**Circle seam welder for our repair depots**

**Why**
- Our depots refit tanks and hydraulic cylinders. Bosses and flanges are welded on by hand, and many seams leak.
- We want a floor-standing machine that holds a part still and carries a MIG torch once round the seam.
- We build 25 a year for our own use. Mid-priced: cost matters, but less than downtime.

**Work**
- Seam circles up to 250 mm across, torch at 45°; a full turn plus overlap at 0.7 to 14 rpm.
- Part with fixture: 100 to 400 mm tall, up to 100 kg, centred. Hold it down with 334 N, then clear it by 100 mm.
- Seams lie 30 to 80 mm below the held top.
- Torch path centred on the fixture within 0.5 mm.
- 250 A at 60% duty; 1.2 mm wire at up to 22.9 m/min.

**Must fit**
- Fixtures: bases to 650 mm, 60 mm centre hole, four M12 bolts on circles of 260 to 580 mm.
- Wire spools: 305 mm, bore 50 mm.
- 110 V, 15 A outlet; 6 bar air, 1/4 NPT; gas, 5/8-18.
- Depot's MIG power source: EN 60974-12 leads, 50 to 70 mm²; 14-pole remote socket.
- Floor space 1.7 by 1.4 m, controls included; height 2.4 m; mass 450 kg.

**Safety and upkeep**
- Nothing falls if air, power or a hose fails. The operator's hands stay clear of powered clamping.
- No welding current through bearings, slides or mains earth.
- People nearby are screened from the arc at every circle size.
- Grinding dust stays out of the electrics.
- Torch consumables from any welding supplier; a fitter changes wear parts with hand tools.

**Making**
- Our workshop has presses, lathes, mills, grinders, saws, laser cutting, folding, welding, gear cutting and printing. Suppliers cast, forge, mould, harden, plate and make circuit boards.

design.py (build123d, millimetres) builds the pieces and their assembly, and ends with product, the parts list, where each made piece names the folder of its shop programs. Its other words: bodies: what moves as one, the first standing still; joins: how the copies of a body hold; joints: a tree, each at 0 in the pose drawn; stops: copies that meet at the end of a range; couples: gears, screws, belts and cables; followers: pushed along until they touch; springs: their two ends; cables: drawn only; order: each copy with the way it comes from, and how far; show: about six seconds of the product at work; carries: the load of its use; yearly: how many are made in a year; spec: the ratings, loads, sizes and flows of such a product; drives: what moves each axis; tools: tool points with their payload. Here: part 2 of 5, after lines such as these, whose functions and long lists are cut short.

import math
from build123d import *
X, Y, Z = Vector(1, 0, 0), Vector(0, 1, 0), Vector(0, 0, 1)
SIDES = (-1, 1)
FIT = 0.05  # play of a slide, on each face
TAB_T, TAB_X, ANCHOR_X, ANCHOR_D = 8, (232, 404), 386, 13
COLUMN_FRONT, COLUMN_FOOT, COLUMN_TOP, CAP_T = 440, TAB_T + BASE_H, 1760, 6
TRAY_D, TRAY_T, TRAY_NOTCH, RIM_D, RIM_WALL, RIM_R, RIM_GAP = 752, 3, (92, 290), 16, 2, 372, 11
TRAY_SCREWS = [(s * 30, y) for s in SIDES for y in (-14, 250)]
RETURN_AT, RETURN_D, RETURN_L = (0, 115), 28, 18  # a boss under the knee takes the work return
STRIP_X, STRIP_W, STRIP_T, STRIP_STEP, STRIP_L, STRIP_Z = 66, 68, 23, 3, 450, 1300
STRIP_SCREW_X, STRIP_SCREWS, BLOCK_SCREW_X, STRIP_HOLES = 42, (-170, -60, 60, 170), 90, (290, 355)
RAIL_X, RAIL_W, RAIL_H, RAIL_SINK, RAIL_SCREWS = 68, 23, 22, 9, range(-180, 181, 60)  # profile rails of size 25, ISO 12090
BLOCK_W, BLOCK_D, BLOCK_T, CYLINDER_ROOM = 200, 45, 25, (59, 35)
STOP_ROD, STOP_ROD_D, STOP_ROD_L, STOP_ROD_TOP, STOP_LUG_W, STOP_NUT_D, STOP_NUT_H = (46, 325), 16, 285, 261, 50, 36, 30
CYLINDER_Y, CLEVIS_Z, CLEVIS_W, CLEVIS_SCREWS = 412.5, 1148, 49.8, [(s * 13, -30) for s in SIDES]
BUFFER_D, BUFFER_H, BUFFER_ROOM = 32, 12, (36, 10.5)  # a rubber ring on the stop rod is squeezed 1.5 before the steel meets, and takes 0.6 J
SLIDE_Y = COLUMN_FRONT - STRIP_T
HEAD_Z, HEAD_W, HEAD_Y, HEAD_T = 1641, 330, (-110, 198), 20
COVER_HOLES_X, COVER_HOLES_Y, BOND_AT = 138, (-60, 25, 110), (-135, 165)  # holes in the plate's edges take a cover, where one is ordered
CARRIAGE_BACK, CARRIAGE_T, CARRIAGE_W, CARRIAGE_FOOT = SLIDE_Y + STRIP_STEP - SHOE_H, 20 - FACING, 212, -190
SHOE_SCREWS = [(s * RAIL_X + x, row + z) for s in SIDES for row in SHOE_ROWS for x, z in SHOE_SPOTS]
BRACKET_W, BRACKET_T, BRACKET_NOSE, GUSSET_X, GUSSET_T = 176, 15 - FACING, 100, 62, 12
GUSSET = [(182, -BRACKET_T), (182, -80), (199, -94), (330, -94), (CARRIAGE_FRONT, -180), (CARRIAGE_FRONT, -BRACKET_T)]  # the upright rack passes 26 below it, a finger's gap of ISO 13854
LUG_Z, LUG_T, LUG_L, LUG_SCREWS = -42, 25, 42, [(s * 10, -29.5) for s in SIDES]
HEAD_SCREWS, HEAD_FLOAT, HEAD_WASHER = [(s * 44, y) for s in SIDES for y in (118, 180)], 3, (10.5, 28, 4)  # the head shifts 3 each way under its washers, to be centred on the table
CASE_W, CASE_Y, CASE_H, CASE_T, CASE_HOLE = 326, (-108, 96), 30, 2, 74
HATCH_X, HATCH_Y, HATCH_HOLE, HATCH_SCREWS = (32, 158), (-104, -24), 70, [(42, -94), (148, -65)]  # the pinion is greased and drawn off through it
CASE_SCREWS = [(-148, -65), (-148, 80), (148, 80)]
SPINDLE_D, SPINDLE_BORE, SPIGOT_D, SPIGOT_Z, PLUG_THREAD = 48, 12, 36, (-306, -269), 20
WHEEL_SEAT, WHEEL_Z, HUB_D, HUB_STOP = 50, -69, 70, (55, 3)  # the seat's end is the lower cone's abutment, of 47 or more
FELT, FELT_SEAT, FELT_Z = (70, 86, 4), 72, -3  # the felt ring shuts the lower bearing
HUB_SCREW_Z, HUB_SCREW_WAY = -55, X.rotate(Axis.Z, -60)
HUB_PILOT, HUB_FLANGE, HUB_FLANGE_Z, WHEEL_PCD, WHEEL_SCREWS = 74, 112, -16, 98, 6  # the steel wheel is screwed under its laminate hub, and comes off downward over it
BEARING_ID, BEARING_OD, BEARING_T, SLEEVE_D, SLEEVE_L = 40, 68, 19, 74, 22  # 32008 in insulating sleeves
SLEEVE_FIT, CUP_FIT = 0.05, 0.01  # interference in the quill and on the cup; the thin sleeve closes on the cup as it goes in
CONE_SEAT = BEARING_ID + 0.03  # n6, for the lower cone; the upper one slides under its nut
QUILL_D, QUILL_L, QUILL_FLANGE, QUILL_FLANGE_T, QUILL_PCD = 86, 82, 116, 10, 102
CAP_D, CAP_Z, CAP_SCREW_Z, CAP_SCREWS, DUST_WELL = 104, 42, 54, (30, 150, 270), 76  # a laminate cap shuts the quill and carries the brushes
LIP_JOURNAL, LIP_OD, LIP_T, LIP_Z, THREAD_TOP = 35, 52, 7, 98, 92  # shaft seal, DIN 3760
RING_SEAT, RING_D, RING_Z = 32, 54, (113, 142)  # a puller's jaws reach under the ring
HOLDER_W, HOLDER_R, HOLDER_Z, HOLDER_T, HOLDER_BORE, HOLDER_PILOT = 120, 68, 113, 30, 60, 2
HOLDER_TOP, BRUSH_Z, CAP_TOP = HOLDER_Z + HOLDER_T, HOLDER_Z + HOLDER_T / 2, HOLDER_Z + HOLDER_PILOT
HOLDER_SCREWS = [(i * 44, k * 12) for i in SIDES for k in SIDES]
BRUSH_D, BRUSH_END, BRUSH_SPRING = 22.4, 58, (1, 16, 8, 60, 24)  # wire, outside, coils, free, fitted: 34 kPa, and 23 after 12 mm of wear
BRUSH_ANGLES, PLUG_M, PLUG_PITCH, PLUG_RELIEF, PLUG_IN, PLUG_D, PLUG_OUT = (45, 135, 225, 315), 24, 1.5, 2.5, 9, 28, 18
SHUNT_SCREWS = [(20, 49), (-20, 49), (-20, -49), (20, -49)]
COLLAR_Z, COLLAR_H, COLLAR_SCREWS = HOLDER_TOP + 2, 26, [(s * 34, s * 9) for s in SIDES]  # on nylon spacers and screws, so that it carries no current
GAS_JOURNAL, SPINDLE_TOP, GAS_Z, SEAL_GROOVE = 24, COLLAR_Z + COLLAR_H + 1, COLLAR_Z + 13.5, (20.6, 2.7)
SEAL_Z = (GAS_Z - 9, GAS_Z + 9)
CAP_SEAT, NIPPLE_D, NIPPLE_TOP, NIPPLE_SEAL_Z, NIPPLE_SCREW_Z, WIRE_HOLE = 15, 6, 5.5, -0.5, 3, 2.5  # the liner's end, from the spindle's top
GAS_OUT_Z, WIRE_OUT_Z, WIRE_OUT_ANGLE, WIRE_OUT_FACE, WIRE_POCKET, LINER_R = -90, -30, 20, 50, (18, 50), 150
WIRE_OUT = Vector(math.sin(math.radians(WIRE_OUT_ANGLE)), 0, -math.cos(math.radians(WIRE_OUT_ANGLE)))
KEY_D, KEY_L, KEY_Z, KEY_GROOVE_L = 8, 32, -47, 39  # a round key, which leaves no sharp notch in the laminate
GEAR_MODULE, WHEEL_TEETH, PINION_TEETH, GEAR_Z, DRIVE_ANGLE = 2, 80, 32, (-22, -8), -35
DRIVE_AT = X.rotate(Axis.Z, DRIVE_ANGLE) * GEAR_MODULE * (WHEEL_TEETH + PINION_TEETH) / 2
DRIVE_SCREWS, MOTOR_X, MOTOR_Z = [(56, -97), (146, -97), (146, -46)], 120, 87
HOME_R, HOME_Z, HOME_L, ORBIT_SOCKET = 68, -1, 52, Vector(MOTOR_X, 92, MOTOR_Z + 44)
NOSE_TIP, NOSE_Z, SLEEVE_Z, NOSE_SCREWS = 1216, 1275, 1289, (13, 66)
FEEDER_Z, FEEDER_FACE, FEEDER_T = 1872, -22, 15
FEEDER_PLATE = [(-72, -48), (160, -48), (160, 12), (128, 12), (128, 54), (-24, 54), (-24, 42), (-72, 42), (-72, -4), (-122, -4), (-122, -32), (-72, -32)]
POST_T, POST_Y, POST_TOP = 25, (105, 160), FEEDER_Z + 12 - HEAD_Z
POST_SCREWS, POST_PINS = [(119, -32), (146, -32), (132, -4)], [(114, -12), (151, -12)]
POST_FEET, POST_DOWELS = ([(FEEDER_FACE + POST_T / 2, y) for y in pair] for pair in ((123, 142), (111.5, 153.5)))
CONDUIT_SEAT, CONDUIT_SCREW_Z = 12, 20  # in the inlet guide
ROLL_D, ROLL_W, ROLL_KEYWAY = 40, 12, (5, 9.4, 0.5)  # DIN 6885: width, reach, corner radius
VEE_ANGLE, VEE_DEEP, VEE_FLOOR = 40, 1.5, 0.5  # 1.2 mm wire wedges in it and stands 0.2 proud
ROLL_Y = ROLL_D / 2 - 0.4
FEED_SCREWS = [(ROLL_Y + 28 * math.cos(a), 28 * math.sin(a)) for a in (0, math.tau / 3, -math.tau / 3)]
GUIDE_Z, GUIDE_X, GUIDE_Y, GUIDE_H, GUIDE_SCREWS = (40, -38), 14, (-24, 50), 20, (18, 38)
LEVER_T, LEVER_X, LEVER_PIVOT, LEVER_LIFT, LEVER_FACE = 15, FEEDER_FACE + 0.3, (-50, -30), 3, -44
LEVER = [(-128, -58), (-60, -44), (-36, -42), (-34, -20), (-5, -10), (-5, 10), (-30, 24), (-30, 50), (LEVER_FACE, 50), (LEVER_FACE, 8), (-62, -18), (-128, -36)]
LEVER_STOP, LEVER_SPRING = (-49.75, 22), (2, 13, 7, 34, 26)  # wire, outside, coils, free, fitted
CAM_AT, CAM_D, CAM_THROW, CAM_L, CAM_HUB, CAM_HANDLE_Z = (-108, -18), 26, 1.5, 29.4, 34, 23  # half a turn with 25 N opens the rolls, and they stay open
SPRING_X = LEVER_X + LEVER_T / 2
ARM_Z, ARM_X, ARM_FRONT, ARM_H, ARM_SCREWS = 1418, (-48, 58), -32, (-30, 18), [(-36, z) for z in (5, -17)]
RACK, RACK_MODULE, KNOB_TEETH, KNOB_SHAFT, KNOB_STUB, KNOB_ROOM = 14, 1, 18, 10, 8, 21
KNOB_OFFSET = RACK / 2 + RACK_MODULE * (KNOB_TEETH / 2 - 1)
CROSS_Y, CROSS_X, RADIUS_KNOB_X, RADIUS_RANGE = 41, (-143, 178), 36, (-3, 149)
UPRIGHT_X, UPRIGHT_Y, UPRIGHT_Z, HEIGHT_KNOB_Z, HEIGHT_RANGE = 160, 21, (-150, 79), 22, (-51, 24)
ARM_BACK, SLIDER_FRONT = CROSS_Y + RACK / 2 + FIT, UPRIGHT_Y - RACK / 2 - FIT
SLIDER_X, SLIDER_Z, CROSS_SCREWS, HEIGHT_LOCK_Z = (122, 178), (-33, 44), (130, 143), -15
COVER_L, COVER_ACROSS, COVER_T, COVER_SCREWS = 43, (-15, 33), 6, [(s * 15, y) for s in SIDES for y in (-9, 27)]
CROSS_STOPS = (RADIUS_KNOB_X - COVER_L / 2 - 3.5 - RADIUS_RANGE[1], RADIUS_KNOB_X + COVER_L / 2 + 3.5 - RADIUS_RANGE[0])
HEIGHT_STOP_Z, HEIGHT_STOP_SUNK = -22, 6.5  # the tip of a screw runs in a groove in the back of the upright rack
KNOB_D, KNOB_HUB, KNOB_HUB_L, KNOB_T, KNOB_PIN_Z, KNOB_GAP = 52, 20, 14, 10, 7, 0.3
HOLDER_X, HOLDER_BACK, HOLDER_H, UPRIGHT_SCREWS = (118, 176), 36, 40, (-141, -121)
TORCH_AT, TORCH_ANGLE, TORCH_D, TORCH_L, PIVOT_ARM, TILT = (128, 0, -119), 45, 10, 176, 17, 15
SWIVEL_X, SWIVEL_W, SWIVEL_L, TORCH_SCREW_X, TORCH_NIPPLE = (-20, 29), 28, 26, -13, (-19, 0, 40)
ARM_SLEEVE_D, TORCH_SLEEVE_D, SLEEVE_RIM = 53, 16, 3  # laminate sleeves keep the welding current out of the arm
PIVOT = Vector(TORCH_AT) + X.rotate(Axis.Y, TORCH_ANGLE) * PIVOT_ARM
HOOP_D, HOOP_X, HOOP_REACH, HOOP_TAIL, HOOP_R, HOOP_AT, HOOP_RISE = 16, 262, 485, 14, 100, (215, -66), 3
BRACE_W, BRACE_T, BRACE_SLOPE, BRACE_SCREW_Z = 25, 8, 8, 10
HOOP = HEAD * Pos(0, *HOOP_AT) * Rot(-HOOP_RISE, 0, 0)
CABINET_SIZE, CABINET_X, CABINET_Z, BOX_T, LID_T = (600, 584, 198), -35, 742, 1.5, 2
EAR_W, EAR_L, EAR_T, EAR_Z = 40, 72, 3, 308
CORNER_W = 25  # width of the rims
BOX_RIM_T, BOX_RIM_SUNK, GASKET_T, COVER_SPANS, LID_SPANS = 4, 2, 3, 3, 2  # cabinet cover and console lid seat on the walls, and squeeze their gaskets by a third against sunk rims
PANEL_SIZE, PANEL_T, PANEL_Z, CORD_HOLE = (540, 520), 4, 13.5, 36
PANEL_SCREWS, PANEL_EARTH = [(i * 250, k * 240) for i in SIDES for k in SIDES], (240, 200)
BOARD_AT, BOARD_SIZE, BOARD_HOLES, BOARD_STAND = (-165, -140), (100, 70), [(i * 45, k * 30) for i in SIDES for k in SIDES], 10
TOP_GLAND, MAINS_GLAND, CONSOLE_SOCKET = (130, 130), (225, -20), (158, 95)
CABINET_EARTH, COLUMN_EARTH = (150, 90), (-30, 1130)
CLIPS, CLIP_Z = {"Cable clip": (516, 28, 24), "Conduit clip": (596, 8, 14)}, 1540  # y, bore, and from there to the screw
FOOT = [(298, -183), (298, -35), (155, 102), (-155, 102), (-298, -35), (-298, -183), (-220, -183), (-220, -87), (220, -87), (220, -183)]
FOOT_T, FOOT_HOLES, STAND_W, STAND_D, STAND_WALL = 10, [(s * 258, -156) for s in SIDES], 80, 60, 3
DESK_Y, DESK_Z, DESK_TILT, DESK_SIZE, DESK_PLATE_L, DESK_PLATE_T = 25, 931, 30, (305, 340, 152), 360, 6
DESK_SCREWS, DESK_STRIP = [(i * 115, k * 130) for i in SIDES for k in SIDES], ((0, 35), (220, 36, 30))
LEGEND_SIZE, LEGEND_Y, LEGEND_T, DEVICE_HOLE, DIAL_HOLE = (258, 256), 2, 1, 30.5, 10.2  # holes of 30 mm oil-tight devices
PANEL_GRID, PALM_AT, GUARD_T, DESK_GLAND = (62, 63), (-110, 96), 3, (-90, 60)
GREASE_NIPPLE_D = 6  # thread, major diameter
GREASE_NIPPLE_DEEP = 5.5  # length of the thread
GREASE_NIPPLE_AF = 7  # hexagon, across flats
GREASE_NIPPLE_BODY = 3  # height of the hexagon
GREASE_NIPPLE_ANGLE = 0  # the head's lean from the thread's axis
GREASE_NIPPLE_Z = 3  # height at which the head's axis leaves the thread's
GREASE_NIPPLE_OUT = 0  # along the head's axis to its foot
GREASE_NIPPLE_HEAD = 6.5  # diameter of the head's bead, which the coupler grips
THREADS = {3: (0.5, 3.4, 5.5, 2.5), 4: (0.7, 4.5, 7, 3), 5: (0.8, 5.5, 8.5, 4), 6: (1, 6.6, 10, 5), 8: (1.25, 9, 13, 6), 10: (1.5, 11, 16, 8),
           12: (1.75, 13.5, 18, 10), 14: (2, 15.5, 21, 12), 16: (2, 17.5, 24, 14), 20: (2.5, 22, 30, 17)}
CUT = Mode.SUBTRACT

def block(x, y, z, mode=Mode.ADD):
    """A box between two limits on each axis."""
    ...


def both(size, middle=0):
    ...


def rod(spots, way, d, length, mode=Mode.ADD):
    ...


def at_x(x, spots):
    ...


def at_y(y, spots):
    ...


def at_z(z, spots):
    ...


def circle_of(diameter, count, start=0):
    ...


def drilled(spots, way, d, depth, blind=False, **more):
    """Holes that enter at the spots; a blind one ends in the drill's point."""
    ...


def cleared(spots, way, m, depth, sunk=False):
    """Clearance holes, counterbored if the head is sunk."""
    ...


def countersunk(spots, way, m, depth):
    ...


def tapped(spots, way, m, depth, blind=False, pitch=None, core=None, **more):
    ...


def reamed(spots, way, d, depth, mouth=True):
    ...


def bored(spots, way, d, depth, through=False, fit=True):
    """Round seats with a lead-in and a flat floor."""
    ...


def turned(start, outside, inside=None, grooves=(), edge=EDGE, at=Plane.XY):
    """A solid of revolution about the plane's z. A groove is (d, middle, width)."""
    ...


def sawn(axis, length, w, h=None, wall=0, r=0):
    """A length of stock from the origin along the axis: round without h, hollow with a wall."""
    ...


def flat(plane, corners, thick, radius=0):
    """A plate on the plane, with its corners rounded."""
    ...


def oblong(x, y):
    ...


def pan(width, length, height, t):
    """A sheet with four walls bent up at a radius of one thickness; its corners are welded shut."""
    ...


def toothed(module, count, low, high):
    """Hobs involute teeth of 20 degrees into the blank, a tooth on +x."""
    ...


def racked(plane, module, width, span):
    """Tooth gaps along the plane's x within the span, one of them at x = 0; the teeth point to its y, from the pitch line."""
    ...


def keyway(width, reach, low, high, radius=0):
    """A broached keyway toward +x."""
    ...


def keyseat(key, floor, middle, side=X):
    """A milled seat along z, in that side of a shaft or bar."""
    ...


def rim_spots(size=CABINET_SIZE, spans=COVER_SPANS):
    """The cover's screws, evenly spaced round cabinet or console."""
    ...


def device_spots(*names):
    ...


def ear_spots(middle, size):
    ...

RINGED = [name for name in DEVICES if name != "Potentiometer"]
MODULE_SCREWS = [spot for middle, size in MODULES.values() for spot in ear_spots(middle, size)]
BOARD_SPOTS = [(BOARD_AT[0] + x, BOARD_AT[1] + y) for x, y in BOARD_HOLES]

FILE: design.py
def make_tray():
    with BuildPart() as tray:
        with BuildSketch():
            Circle(TRAY_D / 2)
            with Locations((0, TRAY_NOTCH[1])):
                RectangleRounded(TRAY_NOTCH[0], 200, 6, align=(Align.CENTER, Align.MIN), mode=CUT)
        extrude(amount=TRAY_T)
        cleared(at_z(0, TRAY_SCREWS), Z, 8, TRAY_T)
        drilled(at_z(0, [RETURN_AT]), Z, RETURN_D + 12, TRAY_T)
    return tray.part


def make_tray_rim():
    with BuildPart() as rim:
        with BuildSketch(Plane.XZ):
            with Locations((RIM_R, 0)):
                Circle(RIM_D / 2)
                Circle(RIM_D / 2 - RIM_WALL, mode=CUT)
        revolve(axis=Axis.Z, revolution_arc=360 - 2 * RIM_GAP)
    return rim.part


# ---- Head slide

def make_slide_strip():
    seat = STRIP_STEP - STRIP_T / 2
    with BuildPart() as strip:
        block(both(STRIP_W), both(STRIP_T), (0, STRIP_L))
        block((-STRIP_W / 2, RAIL_X + RAIL_W / 2 - STRIP_X), (-STRIP_T / 2, seat), (0, STRIP_L), CUT)  # the rail's seat and shoulder
        cleared([(STRIP_SCREW_X - STRIP_X, seat, STRIP_L / 2 + z) for z in STRIP_SCREWS], Y, 8, STRIP_T - STRIP_STEP, sunk=True)
        tapped([(RAIL_X - STRIP_X, seat, STRIP_L / 2 + z) for z in RAIL_SCREWS], Y, 6, STRIP_T - STRIP_STEP)
        tapped([(BLOCK_SCREW_X - STRIP_X, -STRIP_T / 2, z) for z in both(STRIP_L - BLOCK_T, STRIP_L / 2)], Y, 10, STRIP_T)
        tapped([(STRIP_W / 2, 0, z) for z in STRIP_HOLES], -X, 8, 12, blind=True)
    return strip.part


def make_lower_end_block():
    with BuildPart() as lower:
        with BuildSketch():
            Polygon(*oblong(both(BLOCK_W), (-BLOCK_D, 0)), align=None)
            RectangleRounded(CYLINDER_ROOM[0], 2 * CYLINDER_ROOM[1], 4, mode=CUT)
        extrude(amount=BLOCK_T)
        cleared([(s * BLOCK_SCREW_X, -BLOCK_D, BLOCK_T / 2) for s in SIDES], Y, 10, BLOCK_D)
    return lower.part


def make_upper_end_block():
    x, y = STOP_ROD[0], STOP_ROD[1] - SLIDE_Y
    with BuildPart() as upper:
        with BuildSketch() as outline:
            Polygon(*oblong(both(BLOCK_W), (-BLOCK_D, 0)), align=None)
            Polygon(*oblong(both(STOP_LUG_W, x), (y - STOP_LUG_W / 2, 0)), align=None)
            fillet([v for v in outline.vertices() if abs(v.X - x) < STOP_LUG_W / 2 + 1], 4)
        extrude(amount=BLOCK_T)
        cleared([(x, y, 0)], Z, STOP_ROD_D, BLOCK_T)
        bored([(x, y, 0)], Z, *BUFFER_ROOM, fit=False)
        cleared([(s * BLOCK_SCREW_X, -BLOCK_D, BLOCK_T / 2) for s in SIDES], Y, 10, BLOCK_D)
    return upper.part


def make_clevis():
    back = COLUMN_FRONT - CYLINDER_Y
    with BuildPart() as clevis:
        block(both(CLEVIS_W), (-14, back), (-43, 14))
        block(both(16.2), (-14, back), (-15, 14), CUT)
        reamed([(CLEVIS_W / 2, 0, 0)], -X, 10, CLEVIS_W)
        cleared(at_y(-14, CLEVIS_SCREWS), Y, 8, back + 14, sunk=True)
    return clevis.part


def make_rod_lug():
    with BuildPart() as lug:
        block(both(40), (0, LUG_L), (0, LUG_T))
        tapped([(0, CYLINDER_Y - CARRIAGE_BACK, LUG_T)], -Z, 12, LUG_T)
        tapped([(x, 0, z - LUG_Z) for x, z in LUG_SCREWS], Y, 8, 14, blind=True)
    return lug.part


def make_stop_nut():
    with BuildPart() as nut:
        turned(0, [(STOP_NUT_D, STOP_NUT_H - 8), (STOP_NUT_D - 10, STOP_NUT_H)], [(STOP_ROD_D, STOP_NUT_H)])
        tapped([(STOP_NUT_D / 2, 0, 11)], -X, 6, STOP_NUT_D / 2 - 6)
    return nut.part


def make_carriage_plate():
    with BuildPart() as plate:
        flat(Plane.XZ, oblong(both(CARRIAGE_W), (CARRIAGE_FOOT, -BRACKET_T)), CARRIAGE_T, 3)
        cleared(at_y(-CARRIAGE_T, SHOE_SCREWS + LUG_SCREWS), Y, 8, CARRIAGE_T)
    return plate.part


def make_head_gusset():
    with BuildPart() as gusset:
        flat(Plane.YZ, GUSSET, GUSSET_T)
        drilled(at_x(0, [HOOP_AT]), X, HOOP_D + 0.1, GUSSET_T)
    return gusset.part


def make_bracket_top():
    with BuildPart() as top:
        flat(Plane.XY.offset(-BRACKET_T), oblong(both(BRACKET_W), (BRACKET_NOSE, CARRIAGE_BACK - 6)), BRACKET_T, 4)
        tapped(at_z(0, HEAD_SCREWS), -Z, 10, BRACKET_T)
        tapped(at_z(0, [STOP_ROD]), -Z, STOP_ROD_D, BRACKET_T)
    return top.part


# ---- Head and spindle

def make_head_plate():
    with BuildPart() as plate:
        flat(Plane.XY, oblong(both(HEAD_W), HEAD_Y), HEAD_T, 3)
        bored([(0, 0, HEAD_T)], -Z, QUILL_D, HEAD_T, through=True)
        bored([DRIVE_AT + Z * HEAD_T], -Z, 36, HEAD_T, through=True)
        tapped(at_z(HEAD_T, circle_of(QUILL_PCD, 4) + DRIVE_SCREWS), -Z, 6, HEAD_T)
        tapped([(0, HOME_R, HEAD_T)], -Z, 12, HEAD_T, pitch=1)
        drilled(at_z(HEAD_T, HEAD_SCREWS), -Z, 10 + 2 * HEAD_FLOAT, HEAD_T)
        tapped(at_z(HEAD_T, [BOND_AT]), -Z, 10, HEAD_T)
        reamed(at_z(HEAD_T, POST_DOWELS), -Z, 5, HEAD_T)
        cleared(at_z(0, POST_FEET), Z, 8, HEAD_T, sunk=True)
        tapped(at_z(0, CASE_SCREWS + HATCH_SCREWS), Z, 5, 13, blind=True)
        tapped([(0, HEAD_Y[0], BRACE_SCREW_Z)], Y, 6, 15, blind=True)
        for s in SIDES:
            tapped([(s * COVER_HOLES_X, HEAD_Y[0], HEAD_T / 2)], Y, 5, 8, blind=True)
            tapped([(s * HEAD_W / 2, y, HEAD_T / 2) for y in COVER_HOLES_Y], -s * X, 5, 8, blind=True)
    return plate.part


def make_gear_case():
    middle = sum(CASE_Y) / 2
    with BuildPart() as case:
        pan(CASE_W, CASE_Y[1] - CASE_Y[0], CASE_H, CASE_T)
        drilled([(0, -middle, 0)], Z, CASE_HOLE, CASE_T)
        drilled([DRIVE_AT - Y * middle], Z, HATCH_HOLE, CASE_T)
        cleared([(x, y - middle, 0) for x, y in CASE_SCREWS + HATCH_SCREWS], Z, 5, CASE_T)
    return case.part


def make_case_hatch():
    with BuildPart() as hatch:
        flat(Plane.XY, oblong(HATCH_X, HATCH_Y), CASE_T, 8)
        cleared(at_z(0, HATCH_SCREWS), Z, 5, CASE_T)
    return hatch.part


def make_quill():
    with BuildPart() as quill:
        turned(0, [(QUILL_D - 0.04, HEAD_T), (QUILL_FLANGE, HEAD_T + QUILL_FLANGE_T), (QUILL_D - 0.04, QUILL_L)], [(SLEEVE_D, SLEEVE_L), (62, QUILL_L - SLEEVE_L), (SLEEVE_D, QUILL_L)])
        cleared(at_z(HEAD_T + QUILL_FLANGE_T, circle_of(QUILL_PCD, 4)), -Z, 6, QUILL_FLANGE_T)
        for way in (X.rotate(Axis.Z, angle) for angle in CAP_SCREWS):
            tapped([way * QUILL_D / 2 + Z * CAP_SCREW_Z], -way, 6, 13)
    return quill.part


def make_quill_cap():
    with BuildPart() as cap:
        turned(CAP_Z, [(CAP_D, CAP_TOP)], [(QUILL_D + 0.05, QUILL_L), (64, THREAD_TOP + 2), (42, LIP_Z), (LIP_OD, LIP_Z + LIP_T + 0.5), (DUST_WELL, CAP_TOP)])
        tapped(at_z(CAP_TOP, HOLDER_SCREWS), -Z, 6, 16, blind=True)
        for way in (X.rotate(Axis.Z, angle) for angle in CAP_SCREWS):
            countersunk([way * CAP_D / 2 + Z * CAP_SCREW_Z], -way, 6, 10)
    return cap.part


def make_bearing_sleeve():
    with BuildPart() as sleeve:
        turned(0, [(SLEEVE_D + SLEEVE_FIT, SLEEVE_L)], [(61, SLEEVE_L - BEARING_T), (BEARING_OD - CUP_FIT, SLEEVE_L)])
    return sleeve.part


def make_spindle():
    port = Z * WIRE_OUT_Z + WIRE_OUT * WIRE_OUT_FACE
    with BuildPart() as spindle:
        turned(SPIGOT_Z[0], [(SPIGOT_D - 0.03, SPIGOT_Z[1]), (SPINDLE_D - 0.02, WHEEL_Z - HUB_STOP[1]), (HUB_STOP[0], WHEEL_Z), (WHEEL_SEAT - 0.08, 0), (CONE_SEAT, BEARING_T + 1), (CONE_SEAT, BEARING_ID, BEARING_T + 4),
                             (BEARING_ID, THREAD_TOP), (LIP_JOURNAL, RING_Z[0]), (RING_SEAT + 0.06, RING_Z[1]), (GAS_JOURNAL - 0.2, SPINDLE_TOP)],
               [(SPINDLE_BORE, SPINDLE_TOP - 9), (CAP_SEAT, SPINDLE_TOP)], grooves=[(SEAL_GROOVE[0], z, SEAL_GROOVE[1]) for z in SEAL_Z] + [(21, GAS_Z, 6)])
        rod([(0, 0, SPIGOT_Z[0])], Z, 14, PLUG_THREAD, CUT)  # M14 for the plug
        keyseat((KEY_D, KEY_D, KEY_L + KEY_D), (WHEEL_SEAT - KEY_D) / 2, KEY_Z, -X)
        drilled([(GAS_JOURNAL / 2, 0, GAS_Z)], -X, 4, 8)
        tapped([(0, -SPINDLE_D / 2, GAS_OUT_Z)], Y, 12, 13, pitch=1.5, core=22)
        rod([port], WIRE_OUT, *WIRE_POCKET, CUT)
        tapped([port], -WIRE_OUT, 10, 8, blind=True, pitch=1, core=WIRE_OUT_FACE - 4)
    return spindle.part


def make_wheel_hub():
    with BuildPart() as hub:  # of laminate, so that no live metal lies open in the gear case
        turned(WHEEL_Z, [(HUB_D, GEAR_Z[0]), (HUB_PILOT - 0.08, HUB_FLANGE_Z), (HUB_FLANGE, FELT_Z), (FELT_SEAT, -1), (58, -0.1)], [(WHEEL_SEAT, -0.1)])
        rod([(-WHEEL_SEAT / 2, 0, WHEEL_Z)], Z, KEY_D, KEY_GROOVE_L, CUT)
        tapped(at_z(HUB_FLANGE_Z, circle_of(WHEEL_PCD, WHEEL_SCREWS)), Z, 5, FELT_Z - HUB_FLANGE_Z)
        tapped([HUB_SCREW_WAY * HUB_D / 2 + Z * HUB_SCREW_Z], -HUB_SCREW_WAY, 6, (HUB_D - WHEEL_SEAT) / 2 + 1)
    return hub.part


def make_spindle_wheel():
    with BuildPart() as wheel:  # the drive's 50 N m put 51 MPa on a tooth's root
        turned(GEAR_Z[0], [(GEAR_MODULE * (WHEEL_TEETH + 2), GEAR_Z[1])], [(HUB_PILOT, HUB_FLANGE_Z), (HUB_FLANGE + 2, GEAR_Z[1])])
        cleared(at_z(GEAR_Z[0], circle_of(WHEEL_PCD, WHEEL_SCREWS)), Z, 5, HUB_FLANGE_Z - GEAR_Z[0])
        tapped([(0, HOME_R, GEAR_Z[1])], -Z, 6, GEAR_Z[1] - GEAR_Z[0])
        toothed(GEAR_MODULE, WHEEL_TEETH, *GEAR_Z)
    return wheel.part


def make_drive_pinion():
    with BuildPart() as pinion:
        turned(0, [(GEAR_MODULE * (PINION_TEETH + 2), 16)], [(16, 16)])
        toothed(GEAR_MODULE, PINION_TEETH, 0, 16)
        keyway(5, 10.3, 0, 16)  # DIN 6885
    return pinion.part


def make_current_ring():
    with BuildPart() as ring:
        turned(0, [(RING_D, RING_Z[1] - RING_Z[0])], [(RING_SEAT, RING_Z[1] - RING_Z[0])])
    return ring.part


def make_brush_holder():
    with BuildPart() as holder:
        with BuildSketch() as outline:
            Rectangle(HOLDER_W, HOLDER_W)
            Rectangle(2 * HOLDER_R, 2 * HOLDER_R, rotation=45, mode=Mode.INTERSECT)
            fillet(outline.vertices(), 3)
        extrude(amount=HOLDER_T)
        bored([(0, 0, HOLDER_T)], -Z, HOLDER_BORE, HOLDER_T, through=True, fit=False)
        bored([(0, 0, 0)], Z, CAP_D + 0.1, HOLDER_PILOT, fit=False)
        cleared(at_z(HOLDER_T, HOLDER_SCREWS), -Z, 6, HOLDER_T - HOLDER_PILOT, sunk=True)
        tapped(at_z(HOLDER_T, COLLAR_SCREWS), -Z, 4, 11, blind=True)
        tapped(at_z(HOLDER_T, SHUNT_SCREWS), -Z, 5, 11, blind=True)
        for way in (X.rotate(Axis.Z, angle) for angle in BRUSH_ANGLES):
            tapped([way * HOLDER_R + Z * HOLDER_T / 2], -way, PLUG_M, PLUG_IN + 1, pitch=PLUG_PITCH, core=42, ream=True, mouth=False)  # the reamed core guides the brush
        tapped([(0, HOLDER_W / 2, HOLDER_T / 2)], -Y, 10, 18, blind=True)
    return holder.part


def make_brush_plug():
    with BuildPart() as plug:  # it only holds the spring; the shunt and its lug pass through it
        turned(-PLUG_IN, [(PLUG_M, 0), (PLUG_D, PLUG_OUT)], [(BRUSH_SPRING[1] + 0.5, BRUSH_END + BRUSH_SPRING[4] - HOLDER_R), (12, PLUG_OUT)], grooves=[(21.8, -PLUG_RELIEF / 2, PLUG_RELIEF)])
    return plug.part


def coil_spring(wire, outer, coils, free, fitted):
    with BuildPart() as spring:
        rod([(0, 0, 0)], Z, outer, fitted)
        rod([(0, 0, 0)], Z, outer - 2 * wire, fitted, CUT)
    return spring.part


def make_brush_spring():
    return coil_spring(*BRUSH_SPRING)


def make_gas_collar():
    with BuildPart() as collar:
        turned(0, [(80, 5), (40, COLLAR_H)], [(GAS_JOURNAL, COLLAR_H)])
        cleared(at_z(5, COLLAR_SCREWS), -Z, 4, 5)
        tapped([(20, 0, GAS_Z - COLLAR_Z)], -X, 10, 10, pitch=1)
    return collar.part


def make_liner_cap():
    with BuildPart() as cap:  # a funnel below leads the liner in as it is pushed up from the port, and one on top the wire
        turned(-8, [(CAP_SEAT + 0.05, 0), (20, 9)], [(SPINDLE_BORE, NIPPLE_D, -2.8), (NIPPLE_D, NIPPLE_TOP), (WIRE_HOLE, 7), (WIRE_HOLE, WIRE_HOLE + 4, 9)])
        tapped([(10, 0, NIPPLE_SCREW_Z)], -X, 3, 7.5)
    return cap.part


def make_nose_sleeve():
    length = HEAD_Z + SPIGOT_Z[1] - SLEEVE_Z
    with BuildPart() as sleeve:
        turned(0, [(51, length)], [(SPIGOT_D, length)])
        tapped([(25.5, 0, z) for z in NOSE_SCREWS], -X, 6, 9)
    return sleeve.part


def make_nose_insulator():
    with BuildPart() as insulator:
        turned(0, [(48, SLEEVE_Z - NOSE_Z), (SPIGOT_D - 0.05, 47)], [(26.1, SLEEVE_Z - NOSE_Z), (12.1, 47)])
    return insulator.part


def make_nose_pin():
    with BuildPart() as pin:
        turned(0, [(12, 16, 3), (16, 61), (24, SLEEVE_Z - NOSE_TIP - 9), (12, 111)], grooves=[(12, 45.5, 31), (9, 106.8, 1.2)])
    return pin.part


# ---- Wire feeder

def make_feeder_post():
    with BuildPart() as post:
        block((FEEDER_FACE, FEEDER_FACE + POST_T), POST_Y, (HEAD_T, POST_TOP))
        tapped([(FEEDER_FACE, y, FEEDER_Z - HEAD_Z + z) for y, z in POST_SCREWS], X, 8, POST_T)
        tapped(at_z(HEAD_T, POST_FEET), Z, 8, 26, blind=True)
        drilled(at_z(HEAD_T, POST_DOWELS), Z, 5, 14, blind=True)
        reamed([(FEEDER_FACE, y, FEEDER_Z - HEAD_Z + z) for y, z in POST_PINS], X, 5, POST_T)
    return post.part


def make_feeder_plate():
    with BuildPart() as plate:
        flat(Plane.YZ.offset(FEEDER_FACE - FEEDER_T), FEEDER_PLATE, FEEDER_T, 3)
        bored([(FEEDER_FACE, ROLL_Y, 0)], -X, 26, FEEDER_T, through=True)
        cleared(at_x(FEEDER_FACE, FEED_SCREWS), -X, 6, FEEDER_T, sunk=True)
        cleared(at_x(FEEDER_FACE, POST_SCREWS), -X, 8, FEEDER_T)
        tapped([(FEEDER_FACE, y, z) for y in GUIDE_SCREWS for z in GUIDE_Z], -X, 5, FEEDER_T)
        tapped(at_x(FEEDER_FACE, [LEVER_PIVOT, CAM_AT]), -X, 8, FEEDER_T)
        reamed(at_x(FEEDER_FACE, [LEVER_STOP]), -X, 6, FEEDER_T)
        reamed(at_x(FEEDER_FACE, POST_PINS), -X, 5, FEEDER_T)
    return plate.part


def make_guide_block():
    with BuildPart() as guide:
        block((FEEDER_FACE, GUIDE_X), GUIDE_Y, both(GUIDE_H))
        reamed([(0, 0, GUIDE_H / 2)], -Z, 8, GUIDE_H)
        tapped([(GUIDE_X, 0, 0)], -X, 4, GUIDE_X - 3)
        cleared([(GUIDE_X, y, 0) for y in GUIDE_SCREWS], -X, 5, GUIDE_X - FEEDER_FACE, sunk=True)
        tapped([(SPRING_X, GUIDE_Y[0], 0)], Y, 5, 18, blind=True)
    return guide.part


def make_inlet_guide():
    with BuildPart() as guide:
        turned(-36, [(5, 7.97, -24), (7.97, 0), (18, 28), (12, 36)], [(WIRE_HOLE, -10), (WIRE_HOLE, 4, -9.55), (4, CONDUIT_SEAT), (8.1, 36)], edge=0.4)
        tapped([(9, 0, CONDUIT_SCREW_Z)], -X, 4, 6)
    return guide.part


def make_outlet_guide():
    with BuildPart() as guide:
        turned(-GUIDE_H, [(7.97, 0), (12, 4), (8, 5, 14)], [(4, -6), (WIRE_HOLE, 14)], edge=0.4)
    return guide.part

def make_feed_roll():
    floor, flare = ROLL_D / 2 - VEE_DEEP, 2 * VEE_DEEP * math.tan(math.radians(VEE_ANGLE / 2))
    with BuildPart() as roll:
        turned(-ROLL_W / 2, [(ROLL_D, ROLL_W / 2)], [(14, ROLL_W / 2)])
        with BuildSketch(Plane.XZ):
            Polygon((floor, -VEE_FLOOR / 2), (floor + 2 * VEE_DEEP, -VEE_FLOOR / 2 - flare), (floor + 2 * VEE_DEEP, VEE_FLOOR / 2 + flare), (floor, VEE_FLOOR / 2), align=None)
        revolve(axis=Axis.Z, mode=CUT)
        keyway(*ROLL_KEYWAY[:2], *both(ROLL_W), ROLL_KEYWAY[2])
    return roll.part


def make_pressure_lever():
    with BuildPart() as lever:
        flat(Plane.YZ, LEVER, LEVER_T, 3)
        reamed(at_x(LEVER_T, [LEVER_PIVOT]), -X, 10.05, LEVER_T)
        tapped([(LEVER_T, ROLL_Y - ROLL_D, 0)], -X, 6, LEVER_T)
        drilled([(LEVER_T / 2, LEVER_FACE, GUIDE_Z[0])], Y, 8, 14)
    return lever.part


def make_release_cam():
    with BuildPart() as cam:
        turned(0, [(CAM_D, LEVER_T + 1), (CAM_HUB, CAM_L)])
        reamed([(CAM_THROW, 0, CAM_L)], -Z, 10.05, CAM_L)
        reamed([(CAM_HUB / 2, 0, CAM_HANDLE_Z)], -X, 8, 13, mouth=False)
    return cam.part


def make_roll_pin():
    with BuildPart() as pin:
        turned(LEVER_X + LEVER_T, [(17.01, ROLL_W / 2), (22, ROLL_W / 2 + 3)], [(6.2, ROLL_W / 2 + 3)])  # k5 seat of a 6203 bearing
    return pin.part


def make_lever_spring():
    return coil_spring(*LEVER_SPRING)


# ---- Torch arm

RADIUS_COVER = Plane((RADIUS_KNOB_X, ARM_BACK, -KNOB_OFFSET), x_dir=-X, z_dir=Y).location
HEIGHT_COVER = Plane((UPRIGHT_X - KNOB_OFFSET, SLIDER_FRONT, HEIGHT_KNOB_Z), x_dir=-Z, z_dir=-Y).location


def adjuster_seat(cover, way, through):
    """The pinion's room and bearing, and the cover's screws, in a block that a rack slides in."""
    depth = RACK + 2 * FIT
    bored([cover.position], way, KNOB_ROOM, depth, fit=False)
    reamed([cover.position + way * depth], way, KNOB_SHAFT, through - depth)
    tapped([(cover * Pos(spot)).position for spot in COVER_SCREWS], way, 4, 8, blind=True)


def make_arm_block():
    with BuildPart() as arm:
        block(ARM_X, (ARM_FRONT, ARM_BACK), ARM_H)
        bored([(0, 0, ARM_H[1])], -Z, ARM_SLEEVE_D, ARM_H[1] - ARM_H[0], through=True)
        block(ARM_X, both(RACK + 2 * FIT, CROSS_Y), both(RACK + 2 * FIT), CUT)
        adjuster_seat(RADIUS_COVER, -Y, ARM_BACK - ARM_FRONT)
        tapped([(RADIUS_KNOB_X, CROSS_Y, ARM_H[1])], -Z, 6, ARM_H[1] - RACK / 2)
        cleared(at_y(ARM_FRONT, ARM_SCREWS), Y, 8, -ARM_FRONT, sunk=True)
        tapped(at_y(0, ARM_SCREWS), Y, 8, 20, blind=True)
        block((ARM_X[0], 0), both(2), ARM_H, CUT)
    return arm.part


def insulating_sleeve(bore, outside, span):
    """It is bonded on with epoxy, and stands out of its clamp at both ends."""
    with BuildPart() as sleeve:
        turned(span[0] - SLEEVE_RIM, [(outside - 0.03, span[1]), (outside + 2 * SLEEVE_RIM, span[1] + SLEEVE_RIM)], [(bore + 0.1, span[1] + SLEEVE_RIM)])
    return sleeve.part


def make_arm_sleeve():
    return insulating_sleeve(SPINDLE_D, ARM_SLEEVE_D, ARM_H)


def make_torch_sleeve():
    return insulating_sleeve(TORCH_D, TORCH_SLEEVE_D, both(SWIVEL_L))


def make_slide_block():
    with BuildPart() as slider:
        block(SLIDER_X, (SLIDER_FRONT, CROSS_Y + RACK / 2), SLIDER_Z)
        block(both(RACK + 2 * FIT, UPRIGHT_X), both(RACK + 2 * FIT, UPRIGHT_Y), SLIDER_Z, CUT)
        block(SLIDER_X, both(RACK, CROSS_Y), both(RACK + FIT), CUT)
        adjuster_seat(HEIGHT_COVER, Y, CROSS_Y + RACK / 2 - SLIDER_FRONT)
        tapped([(x, CROSS_Y - RACK / 2, 0) for x in CROSS_SCREWS], -Y, 5, CROSS_Y - RACK / 2 - SLIDER_FRONT)
        bored([(UPRIGHT_X, CROSS_Y + RACK / 2, HEIGHT_STOP_Z)], -Y, 8, HEIGHT_STOP_SUNK, fit=False)
        tapped([(UPRIGHT_X, CROSS_Y + RACK / 2 - HEIGHT_STOP_SUNK, HEIGHT_STOP_Z)], -Y, 4, CROSS_Y - UPRIGHT_Y - HEIGHT_STOP_SUNK - FIT)
        tapped([(SLIDER_X[1], UPRIGHT_Y, HEIGHT_LOCK_Z)], -X, 6, SLIDER_X[1] - UPRIGHT_X - RACK / 2)
    return slider.part


def make_rack_cover():
    with BuildPart() as cover:
        flat(Plane.XY, oblong(both(COVER_L), COVER_ACROSS), COVER_T, 2)
        reamed([(0, 0, 0)], Z, KNOB_STUB, COVER_T)
        cleared(at_z(0, COVER_SCREWS), Z, 4, COVER_T)
    return cover.part


def make_cross_rack():
    start = CROSS_X[0]
    with BuildPart() as rack:
        sawn("X", CROSS_X[1] - start, RACK, RACK)
        racked(Plane((RADIUS_KNOB_X - start, 0, RACK_MODULE - RACK / 2), x_dir=X, z_dir=Y), RACK_MODULE, RACK, (-RADIUS_RANGE[1] - 12, 80))
        tapped([(x - start, RACK / 2, 0) for x in CROSS_STOPS], -Y, 4, RACK)
        cleared([(x - start, RACK / 2, 0) for x in CROSS_SCREWS], -Y, 5, RACK)
    return rack.part


def make_upright_rack():
    start = UPRIGHT_Z[0]
    with BuildPart() as rack:
        sawn("Z", UPRIGHT_Z[1] - start, RACK, RACK)
        racked(Plane((RACK_MODULE - RACK / 2, 0, HEIGHT_KNOB_Z - start), x_dir=Z, z_dir=-Y), RACK_MODULE, RACK, (-HEIGHT_RANGE[1] - 15, UPRIGHT_Z[1] - HEIGHT_KNOB_Z))
        keyseat((5, 3, HEIGHT_RANGE[1] - HEIGHT_RANGE[0] + 4), RACK / 2 - 3, HEIGHT_STOP_Z - sum(HEIGHT_RANGE) / 2 - start, Y)
        cleared([(0, -RACK / 2, z - start) for z in UPRIGHT_SCREWS], Y, 5, RACK, sunk=True)
    return rack.part


def adjuster_pinion(through):
    with BuildPart() as pinion:
        turned(-COVER_T, [(KNOB_STUB - 0.04, 0.1), (RACK_MODULE * (KNOB_TEETH + 2), RACK), (KNOB_SHAFT - 0.04, through + KNOB_GAP + KNOB_HUB_L + KNOB_T - 2)], edge=0.3)
        toothed(RACK_MODULE, KNOB_TEETH, 0.1, RACK)
        reamed([(KNOB_SHAFT / 2, 0, through + KNOB_GAP + KNOB_PIN_Z)], -X, 3, KNOB_SHAFT, mouth=False)
    return pinion.part


def make_radius_pinion():
    return adjuster_pinion(ARM_BACK - ARM_FRONT)


def make_height_pinion():
    return adjuster_pinion(CROSS_Y + RACK / 2 - SLIDER_FRONT)


def make_star_knob():
    with BuildPart() as knob:
        turned(0, [(KNOB_HUB, KNOB_HUB_L), (KNOB_D + 2, KNOB_HUB_L + KNOB_T)], [(KNOB_SHAFT, KNOB_HUB_L + KNOB_T)])
        with BuildSketch() as star:
            Circle(KNOB_D / 2)
            with PolarLocations(KNOB_D / 2 + 1, 6, 30):
                Circle(8, mode=CUT)
            fillet([v for v in star.vertices() if abs(v.Y) > 0.1], 3)
        extrude(amount=KNOB_HUB_L + KNOB_T, mode=Mode.INTERSECT)
        reamed([(KNOB_HUB / 2, 0, KNOB_PIN_Z)], -X, 3, KNOB_HUB, mouth=False)
    return knob.part


def make_torch_bracket():
    front = UPRIGHT_Y - RACK / 2
    with BuildPart() as bracket:
        block(HOLDER_X, (front, HOLDER_BACK), (UPRIGHT_Z[0], UPRIGHT_Z[0] + HOLDER_H))
        block(both(RACK + FIT, UPRIGHT_X), both(RACK, UPRIGHT_Y), UPRIGHT_Z, CUT)
        tapped([(UPRIGHT_X, front + RACK, z) for z in UPRIGHT_SCREWS], Y, 5, HOLDER_BACK - front - RACK)
        tapped([PIVOT + Y * front], Y, 8, HOLDER_BACK - front)
        reamed([Vector(TORCH_AT) + Y * front], Y, 4, HOLDER_BACK - front)
    return bracket.part


def make_torch_swivel():
    with BuildPart() as swivel:
        block(SWIVEL_X, both(SWIVEL_W), both(SWIVEL_L))
        reamed([(0, 0, SWIVEL_L / 2)], -Z, TORCH_SLEEVE_D, SWIVEL_L)
        drilled([(PIVOT_ARM, SWIVEL_W / 2, 0)], -Y, 8.3, SWIVEL_W)
        cleared([(TORCH_SCREW_X, -SWIVEL_W / 2, 0)], Y, 5, SWIVEL_W / 2)
        tapped([(TORCH_SCREW_X, 0, 0)], Y, 5, SWIVEL_W / 2)
        bored([(0, SWIVEL_W / 2, 0)], -Y, round(4 + 4 * PIVOT_ARM * math.sin(math.radians(TILT / 2)), 1), 4, fit=False)  # its pin ends the tilt
        block((SWIVEL_X[0], 0), both(1.5), both(SWIVEL_L), CUT)
    return swivel.part


# ---- Curtain hoop

def make_hoop():
    with BuildPart() as hoop:
        with BuildLine():
            FilletPolyline((HOOP_X, HOOP_TAIL), (HOOP_X, -HOOP_REACH), (-HOOP_X, -HOOP_REACH), (-HOOP_X, HOOP_TAIL), radius=HOOP_R)
        with BuildSketch(Plane((HOOP_X, HOOP_TAIL, 0), z_dir=-Y)):
            Circle(HOOP_D / 2)
        sweep()
        for s in SIDES:
            cleared([(s * (HOOP_X + HOOP_D / 2), 0, 0)], -s * X, 6, HOOP_D)
    return hoop.part


def make_hoop_rod():
    length = 2 * HOOP_X - HOOP_D
    with BuildPart() as cross:
        sawn("X", length, HOOP_D)
        tapped([(0, 0, 0)], X, 6, 17, blind=True)
        tapped([(length, 0, 0)], -X, 6, 17, blind=True)
    return cross.part


def brace_legs():
    """The brace's upright leg and its sloping one, both to the corner of its middle line; its underside lies on the hoop."""
    slope, front = math.radians(BRACE_SLOPE), (HOOP * Pos(0, -HOOP_REACH, 0)).position - Z * HEAD_Z
    run = HEAD_Y[0] - BRACE_T / 2 - front.Y
    corner = front.Z + (HOOP_D + BRACE_T) / 2 / math.cos(slope) + run * math.tan(slope)
    return HEAD_T - corner, run / math.cos(slope) + 6


def make_hoop_brace():
    upright, sloping = brace_legs()
    slope = math.radians(BRACE_SLOPE)
    with BuildPart() as brace:
        with BuildLine():
            FilletPolyline((0, 0, 0), (0, 0, -upright), (0, -sloping * math.cos(slope), -upright - sloping * math.sin(slope)), radius=1.5 * BRACE_T)
        with BuildSketch():
            Rectangle(BRACE_W, BRACE_T)
        sweep()
        cleared([(0, -BRACE_T / 2, BRACE_SCREW_Z - HEAD_T)], Y, 6, BRACE_T)
    return brace.part


# ---- Cabinet and console

def make_cabinet():
    width, length, _ = CABINET_SIZE
    with BuildPart() as cabinet:
        pan(*CABINET_SIZE, BOX_T)
        cleared(at_z(0, PANEL_SCREWS), Z, 6, BOX_T)
        drilled(at_z(0, [MAINS_GLAND]), Z, 20.5, BOX_T)
        drilled(at_y(length / 2, [TOP_GLAND]), -Y, 50.5, BOX_T)
        drilled(at_x(-width / 2, [CONSOLE_SOCKET]), X, 32.5, BOX_T)
        cleared(at_x(width / 2, [CABINET_EARTH]), -X, 4, BOX_T)
    return cabinet.part


def make_cabinet_ear():
    with BuildPart() as ear:
        flat(Plane.XY, oblong(both(EAR_W), (16 - EAR_L, 16)), EAR_T, 4)
        cleared([(0, 0, 0)], Z, 8, EAR_T)
    return ear.part


def cover_frame(thick, size=CABINET_SIZE):
    """It lies inside the walls of cabinet or console, and lets panel and devices through."""
    width, length = (side - 2 * BOX_T for side in size[:2])
    with BuildSketch() as outline:
        RectangleRounded(width, length, 2)
        RectangleRounded(width - 2 * CORNER_W, length - 2 * CORNER_W, 4, mode=CUT)
    extrude(outline.sketch, thick)


def make_cabinet_rim():
    with BuildPart() as rim:
        cover_frame(BOX_RIM_T)
        tapped(at_z(BOX_RIM_T, rim_spots()), -Z, 5, BOX_RIM_T)
    return rim.part


def make_cover_gasket():
    with BuildPart() as gasket:
        cover_frame(GASKET_T)
        cleared(at_z(0, rim_spots()), Z, 5, GASKET_T)
    return gasket.part


def make_cabinet_cover():
    with BuildPart() as cover:
        flat(Plane.XY, oblong(both(CABINET_SIZE[0] + 4), both(CABINET_SIZE[1] + 4)), LID_T, 4)
        cleared(at_z(0, rim_spots()), Z, 5, LID_T)
    return cover.part


def make_mounting_panel():
    with BuildPart() as panel:
        flat(Plane.XY, oblong(both(PANEL_SIZE[0]), both(PANEL_SIZE[1])), PANEL_T, 6)
        cleared(at_z(PANEL_T, PANEL_SCREWS), -Z, 6, PANEL_T)
        drilled(at_z(PANEL_T, [MAINS_GLAND]), -Z, CORD_HOLE, PANEL_T)
        tapped(at_z(PANEL_T, [*MODULE_SCREWS, PANEL_EARTH]), -Z, 4, PANEL_T)
        tapped(at_z(PANEL_T, BOARD_SPOTS), -Z, 3, PANEL_T)
    return panel.part


def make_interface_board():
    with BuildPart() as board:
        block(both(BOARD_SIZE[0]), both(BOARD_SIZE[1]), (0, 1.6))
        drilled(at_z(0, BOARD_HOLES), Z, 3.2, 1.6)
    return board.part


def make_console_foot():
    with BuildPart() as foot:
        with BuildSketch() as outline:
            Polygon(*FOOT, align=None)
            throat = [v for v in outline.vertices() if abs(v.Y - FOOT[7][1]) < 1]
            fillet([v for v in outline.vertices() if v not in throat], 14)
            fillet([v for v in outline.vertices() if abs(v.Y - FOOT[7][1]) < 1], 60)
        extrude(amount=FOOT_T)
        drilled(at_z(0, FOOT_HOLES + [(0, 0)]), Z, ANCHOR_D, FOOT_T)
    return foot.part


STAND_L = DESK_Z - FOOT_T - DESK_Y * math.tan(math.radians(DESK_TILT)) - DESK_PLATE_T / math.cos(math.radians(DESK_TILT))


def make_console_post():
    with BuildPart() as post:
        sawn("Z", STAND_L + STAND_D, STAND_W, STAND_D, STAND_WALL, 2 * STAND_WALL)
        split(bisect_by=Plane(Pos(0, 0, STAND_L) * Rot(DESK_TILT, 0, 0)), keep=Keep.BOTTOM)
    return post.part


def make_console_plate():
    with BuildPart() as plate:
        flat(Plane.XY, oblong(both(DESK_SIZE[0]), both(DESK_PLATE_L)), DESK_PLATE_T, 4)
        tapped(at_z(DESK_PLATE_T, DESK_SCREWS), -Z, 6, DESK_PLATE_T)
        tapped(at_z(DESK_PLATE_T, ear_spots(*DESK_STRIP)), -Z, 4, DESK_PLATE_T)
    return plate.part


def make_console_box():
    width, length, _ = DESK_SIZE
    with BuildPart() as box:
        pan(*DESK_SIZE, BOX_T)
        cleared(at_z(0, DESK_SCREWS), Z, 6, BOX_T)
        cleared(at_z(0, ear_spots(*DESK_STRIP)), Z, 4, BOX_T)
        for s in SIDES:
            drilled(at_x(s * width / 2, [PALM_AT]), -s * X, DEVICE_HOLE, BOX_T)
        drilled(at_y(length / 2, [DESK_GLAND]), -Y, 20.5, BOX_T)
    return box.part


def make_console_rim():
    with BuildPart() as rim:
        cover_frame(BOX_RIM_T, DESK_SIZE)
        tapped(at_z(BOX_RIM_T, rim_spots(DESK_SIZE, LID_SPANS)), -Z, 5, BOX_RIM_T)
    return rim.part


def make_lid_gasket():
    with BuildPart() as gasket:
        cover_frame(GASKET_T, DESK_SIZE)
        cleared(at_z(0, rim_spots(DESK_SIZE, LID_SPANS)), Z, 5, GASKET_T)
    return gasket.part


def device_holes(thick):
    drilled(at_z(0, device_spots(*RINGED)), Z, DEVICE_HOLE, thick)
    drilled(at_z(0, device_spots("Potentiometer")), Z, DIAL_HOLE, thick)


def make_console_lid():
    with BuildPart() as lid:
        flat(Plane.XY, oblong(both(DESK_SIZE[0] + 2), both(DESK_SIZE[1] + 2)), LID_T, 4)
        cleared(at_z(0, rim_spots(DESK_SIZE, LID_SPANS)), Z, 5, LID_T)
        device_holes(LID_T)
    return lid.part


def make_legend_plate():
    with BuildPart() as legend:
        flat(Plane.XY, oblong(both(LEGEND_SIZE[0]), both(LEGEND_SIZE[1], LEGEND_Y)), LEGEND_T, 3)
        device_holes(LEGEND_T)
    return legend.part


# ---- Bought: fasteners and bearings

def hexagon(z, flats, height, mode=Mode.ADD):
    with BuildSketch(Plane.XY.offset(z)) as section:
        RegularPolygon(flats / 2, 6, major_radius=False)
    extrude(section.sketch, height, mode=mode)


def cap_screw(m, length):
    with BuildPart() as screw:
        turned(-length, [(m, 0), (THREADS[m][2], m)], edge=0.1 * m)
        hexagon(m, THREADS[m][3], -0.55 * m, CUT)
    return screw.part


def button_screw(m, length):
    head, key = {3: (5.7, 2), 4: (7.6, 2.5), 5: (9.5, 3), 6: (10.5, 4), 8: (14, 5)}[m]
    with BuildPart() as screw:
        turned(-length, [(m, 0), (head, head * 0.999, 0.1 * m), (head * 0.999, head * 0.85, 0.3 * m), (head * 0.85, head * 0.5, 0.55 * m)], edge=0.1 * m)
        hexagon(0.55 * m, key, -0.35 * m, CUT)
    return screw.part


def hexagon_bolt(m, flats, height, length):
    with BuildPart() as bolt:
        turned(-length, [(m, 0)], edge=0.06 * m)
        hexagon(0, flats, height)
    return bolt.part


def countersunk_screw(m, length):
    with BuildPart() as screw:
        turned(-length, [(m, -0.62 * m), (m, 2.24 * m, 0)], edge=0.1 * m)
        hexagon(0, 0.625 * m, -0.4 * m, CUT)
    return screw.part


def set_screw(m, length):
    with BuildPart() as screw:
        turned(-length, [(m, 0)], edge=0.5)
        hexagon(0, m / 2, -0.39 * length, CUT)
    return screw.part


def dog_screw():
    with BuildPart() as screw:
        turned(-2, [(5.5, 0), (8, 28)])
        hexagon(28, 4, -5, CUT)
    return screw.part


def make_grease_nipple_nipple():
    lean = math.radians(GREASE_NIPPLE_ANGLE)
    along = (math.sin(lean), 0, math.cos(lean))
    with BuildPart() as nipple:
        Cylinder(GREASE_NIPPLE_D / 2, GREASE_NIPPLE_DEEP, align=(Align.CENTER, Align.CENTER, Align.MAX))
        chamfer(nipple.edges().group_by(Axis.Z)[0], 0.6)
        with BuildSketch():
            RegularPolygon(GREASE_NIPPLE_AF / 2, 6, major_radius=False, rotation=30)  # a flat faces +x
        extrude(amount=GREASE_NIPPLE_BODY)
        with BuildSketch(Plane(origin=(0, 0, GREASE_NIPPLE_Z), x_dir=(along[2], 0, -along[0]), z_dir=(0, -1, 0))):  # half the head
            f = GREASE_NIPPLE_OUT
            Polygon((0, 0), (3, 0), (3, f), (2.45, f + 1.4), (2.45, f + 2.8), (GREASE_NIPPLE_HEAD / 2, f + 3.8), (GREASE_NIPPLE_HEAD / 2, f + 4.9), (1.6, f + 7.5), (0, f + 7.5), align=None)
        revolve(axis=Axis((0, 0, GREASE_NIPPLE_Z), along))
        with Locations(Plane(origin=(0, 0, GREASE_NIPPLE_Z), x_dir=(along[2], 0, -along[0]), z_dir=along).offset(GREASE_NIPPLE_OUT + 7.5)):
            Cylinder(1, 1, mode=Mode.SUBTRACT)
            with Locations((0, 0, -0.9)):
                Sphere(0.9)  # the ball that closes it
        with Locations((0, 0, -GREASE_NIPPLE_DEEP)):
            Cylinder(1.25, GREASE_NIPPLE_DEEP + GREASE_NIPPLE_Z, align=(Align.CENTER, Align.CENTER, Align.MIN), mode=Mode.SUBTRACT)
    return nipple.part


def nut(m, flats, height):
    with BuildPart() as piece:
        hexagon(0, flats, height)
        rod([(0, 0, 0)], Z, m, height, CUT)
    return piece.part


def ring(bore, outside, height):
    with BuildPart() as piece:
        turned(0, [(outside, height)], [(bore, height)] if bore else None, edge=min(0.3, height / 10))
    return piece.part


def key(width, height, length):
    with BuildPart() as piece:
        with BuildSketch(Plane.YZ):
            SlotOverall(length, width, rotation=90)
        extrude(amount=height)
    return piece.part


def torus(middle, cord):
    with BuildPart() as piece:
        Torus(middle / 2, cord / 2)
    return piece.part


def threaded_rod(m, length):
    with BuildPart() as piece:
        turned(-length, [(m, 0)], edge=1)
    return piece.part


def shoulder_screw(length):
    with BuildPart() as screw:
        turned(-13, [(8, 0), (9.98, length), (16, length + 7)])
        hexagon(length + 7, 5, -4.2, CUT)
    return screw.part


def nylon_insert_nut():
    with BuildPart() as piece:
        hexagon(0, 13, 6.8)
        turned(6.8, [(12.2, 10.4, 9.2)])
        rod([(0, 0, 0)], Z, 8, 9.2, CUT)
    return piece.part


def spring_pin(d, length):
    """ISO 8752, as it sits in its hole."""
    with BuildPart() as pin:
        turned(0, [(d, length)], [(0.6 * d, length)], edge=0.1 * d)
        block(both(0.12 * d), (0, d), (0, length), CUT)
    return pin.part


def weld_stud():
    with BuildPart() as stud:
        turned(0, [(5.5, 1), (4, 8)], edge=0.25)
    return stud.part


def p_clip(name):
    """The screw stands at the origin, and the cables run along y."""
    _, bore, reach = CLIPS[name]
    with BuildPart() as clip:  # band and rubber lining as one
        flat(Plane.XY, oblong((-7.5, reach), both(15)), 2, 3)
        rod([(reach, -7.5, bore / 2 + 2.8)], Y, bore + 5.6, 15)
        rod([(reach, -7.5, bore / 2 + 2.8)], Y, bore, 15, CUT)
        rod([(0, 0, 0)], Z, 6.4, 2, CUT)
    return clip.part


def thumb_screw(length):
    with BuildPart() as screw:
        turned(-length, [(6, 0), (12, 10), (24, 15)])
    return screw.part


def e_clip():
    with BuildPart() as clip:
        turned(0, [(18.5, 1.1)], [(9, 1.1)], edge=0.05)
        block(both(7.6), (0, 10), (0, 1.1), CUT)
    return clip.part


def taper_cup():
    with BuildPart() as cup:
        turned(0, [(BEARING_OD, 14.5)], [(56.5, 63.6, 14.5)], edge=1)
    return cup.part


def taper_cone():
    with BuildPart() as cone:  # ring, rollers and cage as one
        turned(0, [(47, 2), (57.4, 63.9, 15.5), (55, BEARING_T)], [(BEARING_ID, BEARING_T)], edge=1)
    return cone.part


def lock_nut():
    with BuildPart() as piece:
        turned(0, [(50, 58, 2.5), (58, 9)], [(BEARING_ID, 9)])
        with PolarLocations(29, 4):
            Box(5, 6, 20, mode=CUT)
    return piece.part


def shaft_seal():
    r, rim = LIP_JOURNAL / 2, LIP_OD / 2
    with BuildPart() as seal:
        with BuildSketch(Plane.XZ):
            Polygon((rim - 0.6, 0), (rim, 0.7), (rim, LIP_T - 0.7), (rim - 0.6, LIP_T), (rim - 2.2, LIP_T), (rim - 2.2, 2), (r + 2.2, 2), (r + 2.4, LIP_T - 0.4), (r + 1.5, LIP_T - 0.4),
                    (r, 5), (r + 1.4, 2), (r + 1.4, 1.2), (r, 0.7), (r, 0.3), (r + 1.5, 0), align=None)
        revolve(axis=Axis.Z)
    return seal.part


def rail_section(play=0):
    """The rail's outline, with its ball tracks."""
    side, waist = RAIL_W / 2 + play, 8.3 + play
    half = [(side, 0), (side, 10), (waist, 12.8), (waist, 15), (side, 17.6), (side, RAIL_H - 1 + play), (side - 1, RAIL_H + play)]
    return half + [(-x, z) for x, z in half[::-1]]
